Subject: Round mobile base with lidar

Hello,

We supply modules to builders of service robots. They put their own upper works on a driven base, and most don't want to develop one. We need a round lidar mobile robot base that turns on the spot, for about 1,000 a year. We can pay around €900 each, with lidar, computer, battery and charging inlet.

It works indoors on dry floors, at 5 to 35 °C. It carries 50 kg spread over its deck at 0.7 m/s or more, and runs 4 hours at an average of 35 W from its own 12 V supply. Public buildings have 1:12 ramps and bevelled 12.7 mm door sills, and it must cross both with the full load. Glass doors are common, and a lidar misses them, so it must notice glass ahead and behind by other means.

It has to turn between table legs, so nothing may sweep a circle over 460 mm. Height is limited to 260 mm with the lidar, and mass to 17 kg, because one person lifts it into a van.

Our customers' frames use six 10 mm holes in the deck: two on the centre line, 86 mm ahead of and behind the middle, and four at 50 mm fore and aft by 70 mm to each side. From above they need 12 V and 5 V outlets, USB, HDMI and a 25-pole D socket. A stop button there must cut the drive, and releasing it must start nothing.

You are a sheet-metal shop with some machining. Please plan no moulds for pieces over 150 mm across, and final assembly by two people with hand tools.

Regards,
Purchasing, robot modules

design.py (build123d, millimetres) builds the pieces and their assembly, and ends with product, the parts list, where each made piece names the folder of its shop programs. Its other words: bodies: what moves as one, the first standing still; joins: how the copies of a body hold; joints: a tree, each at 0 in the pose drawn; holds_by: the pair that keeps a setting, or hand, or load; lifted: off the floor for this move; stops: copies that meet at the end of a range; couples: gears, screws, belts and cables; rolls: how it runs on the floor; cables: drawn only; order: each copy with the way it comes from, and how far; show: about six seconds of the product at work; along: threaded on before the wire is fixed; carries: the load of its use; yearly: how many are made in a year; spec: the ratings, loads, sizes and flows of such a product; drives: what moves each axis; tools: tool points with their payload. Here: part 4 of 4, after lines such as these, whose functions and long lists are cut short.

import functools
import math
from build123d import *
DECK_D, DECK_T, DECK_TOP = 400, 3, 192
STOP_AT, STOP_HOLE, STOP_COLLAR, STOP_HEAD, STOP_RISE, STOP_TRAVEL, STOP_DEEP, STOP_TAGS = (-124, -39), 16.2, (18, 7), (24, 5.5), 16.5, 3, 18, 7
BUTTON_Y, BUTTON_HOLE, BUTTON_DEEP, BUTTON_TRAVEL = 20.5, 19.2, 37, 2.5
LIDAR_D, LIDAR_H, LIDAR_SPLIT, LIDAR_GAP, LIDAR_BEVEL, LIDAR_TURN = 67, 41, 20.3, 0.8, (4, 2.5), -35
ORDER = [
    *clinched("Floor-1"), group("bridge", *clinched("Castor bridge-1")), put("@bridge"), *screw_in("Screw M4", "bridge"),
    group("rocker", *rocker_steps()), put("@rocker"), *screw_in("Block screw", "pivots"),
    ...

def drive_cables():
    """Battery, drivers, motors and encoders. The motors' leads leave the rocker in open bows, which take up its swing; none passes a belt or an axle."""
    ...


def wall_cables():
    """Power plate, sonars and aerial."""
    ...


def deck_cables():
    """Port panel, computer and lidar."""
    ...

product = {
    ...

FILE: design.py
    # Rails. Battery, 12.8 V 15 Ah: two 2.5 mm2 cores, the red one from a 30 A fuse on the pole, to the power board's XT60 plug and its 25 A fuse.
    # Charge socket, for a 14.6 V 2 A lithium iron phosphate charger: through a 3 A fuse, a transistor that blocks anything over about 15.8 V, and a diode.
    # 12 V, 24 A at peak: behind the main relay, whose coil the power button switches; it feeds both converters, the motor relay, the 12 V terminal (3 A fuse), and voltmeter, lamp and stop loop (0.5 A fuse).
    # The controller reads this rail and has the computer shut down in time. Half a minute under 10.5 V drops the main relay, which stays out until the button is switched off and on.
    # Motor rail, 12 V, 18 A at peak: behind the motor relay; two 1.5 mm2 cores and XT30 plugs to each driver board, where a 15 V suppressor clamps it.
    # The stop button's closed contact feeds that relay's coil, and opening it clears a latch in the coil's return. Releasing the button starts nothing: the controller reads contact and latch, and sets the latch by a pulse only on a new command.
    # Stopped, switched off or run flat, a relay on each driver board parts the motor from its bridge and lays it on 0.47 ohm: 9 A from full speed, about 0.2 m with 50 kg. On a slope it creeps: there is no holding brake.
    # 5 V, 5 A converter: the computer (1.5 A) with the panel's two USB sockets (0.5 A each), 2.5 A in all, by two cores a pole to its header.
    # 5 V, 3 A converter: lidar (0.55 A), controller with sonars (0.4 A), 5 V terminal (0.5 A fuse) and D socket (0.2 A fuse), 1.65 A in all.
    # 3.3 V, 0.25 A: regulator on the controller board, for its chips, both encoders and the D socket (0.1 A fuse).
    # Each motor: its driver board's bridge (35 A transistors), two 1.5 mm2 cores; the controller reads a shunt in the motor's lead and holds 9 A, driving or braking. Each driver: seven cores from the controller.
    # Each encoder and each sonar: four cores to its own socket on the controller. Lidar: five cores to its adapter, thence USB to the computer. Power board to controller: six cores.
    # Port panel: two USB leads and HDMI to the computer, one USB lead and the D socket's twelve cores to the controller. Computer: three cores, serial, to the controller; coaxial lead to the aerial.
    # Unlike leads have unlike JST plugs. Power board: button XA 4, voltmeter ZH 2, charge XH 2, stop XA 2, 12 V terminal XA 3, 5 V terminal PH 3, lidar PH 2, computer XH 5, controller XH 6.
    # Controller: supply XH 6, serial XH 3, sonars XH 4, drivers XH 7, encoders PH 4, USB PH 5, D socket PH 6 and PH 7.
    "cables": drive_cables() + wall_cables() + deck_cables(),
    "order": ORDER,
    "show": [
        {"move": {"power": BUTTON_TRAVEL}, "seconds": 0.3},
        {"move": {"lidar": 360}, "seconds": 0.7},
        {"move": {"roll": -250, "lidar": 1080}, "seconds": 1.5},
        {"move": {"rear swivel": 180, "front swivel": 180, "lidar": 1440}, "seconds": 0.6},
        {"move": {"roll": 250, "lidar": 2880}, "seconds": 2.5},
        {"move": {"stop": STOP_TRAVEL, "lidar": 3060}, "seconds": 0.4},
    ],
    "spec": {"size": [412, 407, DECK_TOP + LIDAR_H], "grams": 13900, "volts": 12, "watts": 35, "run_hours": 4},
}
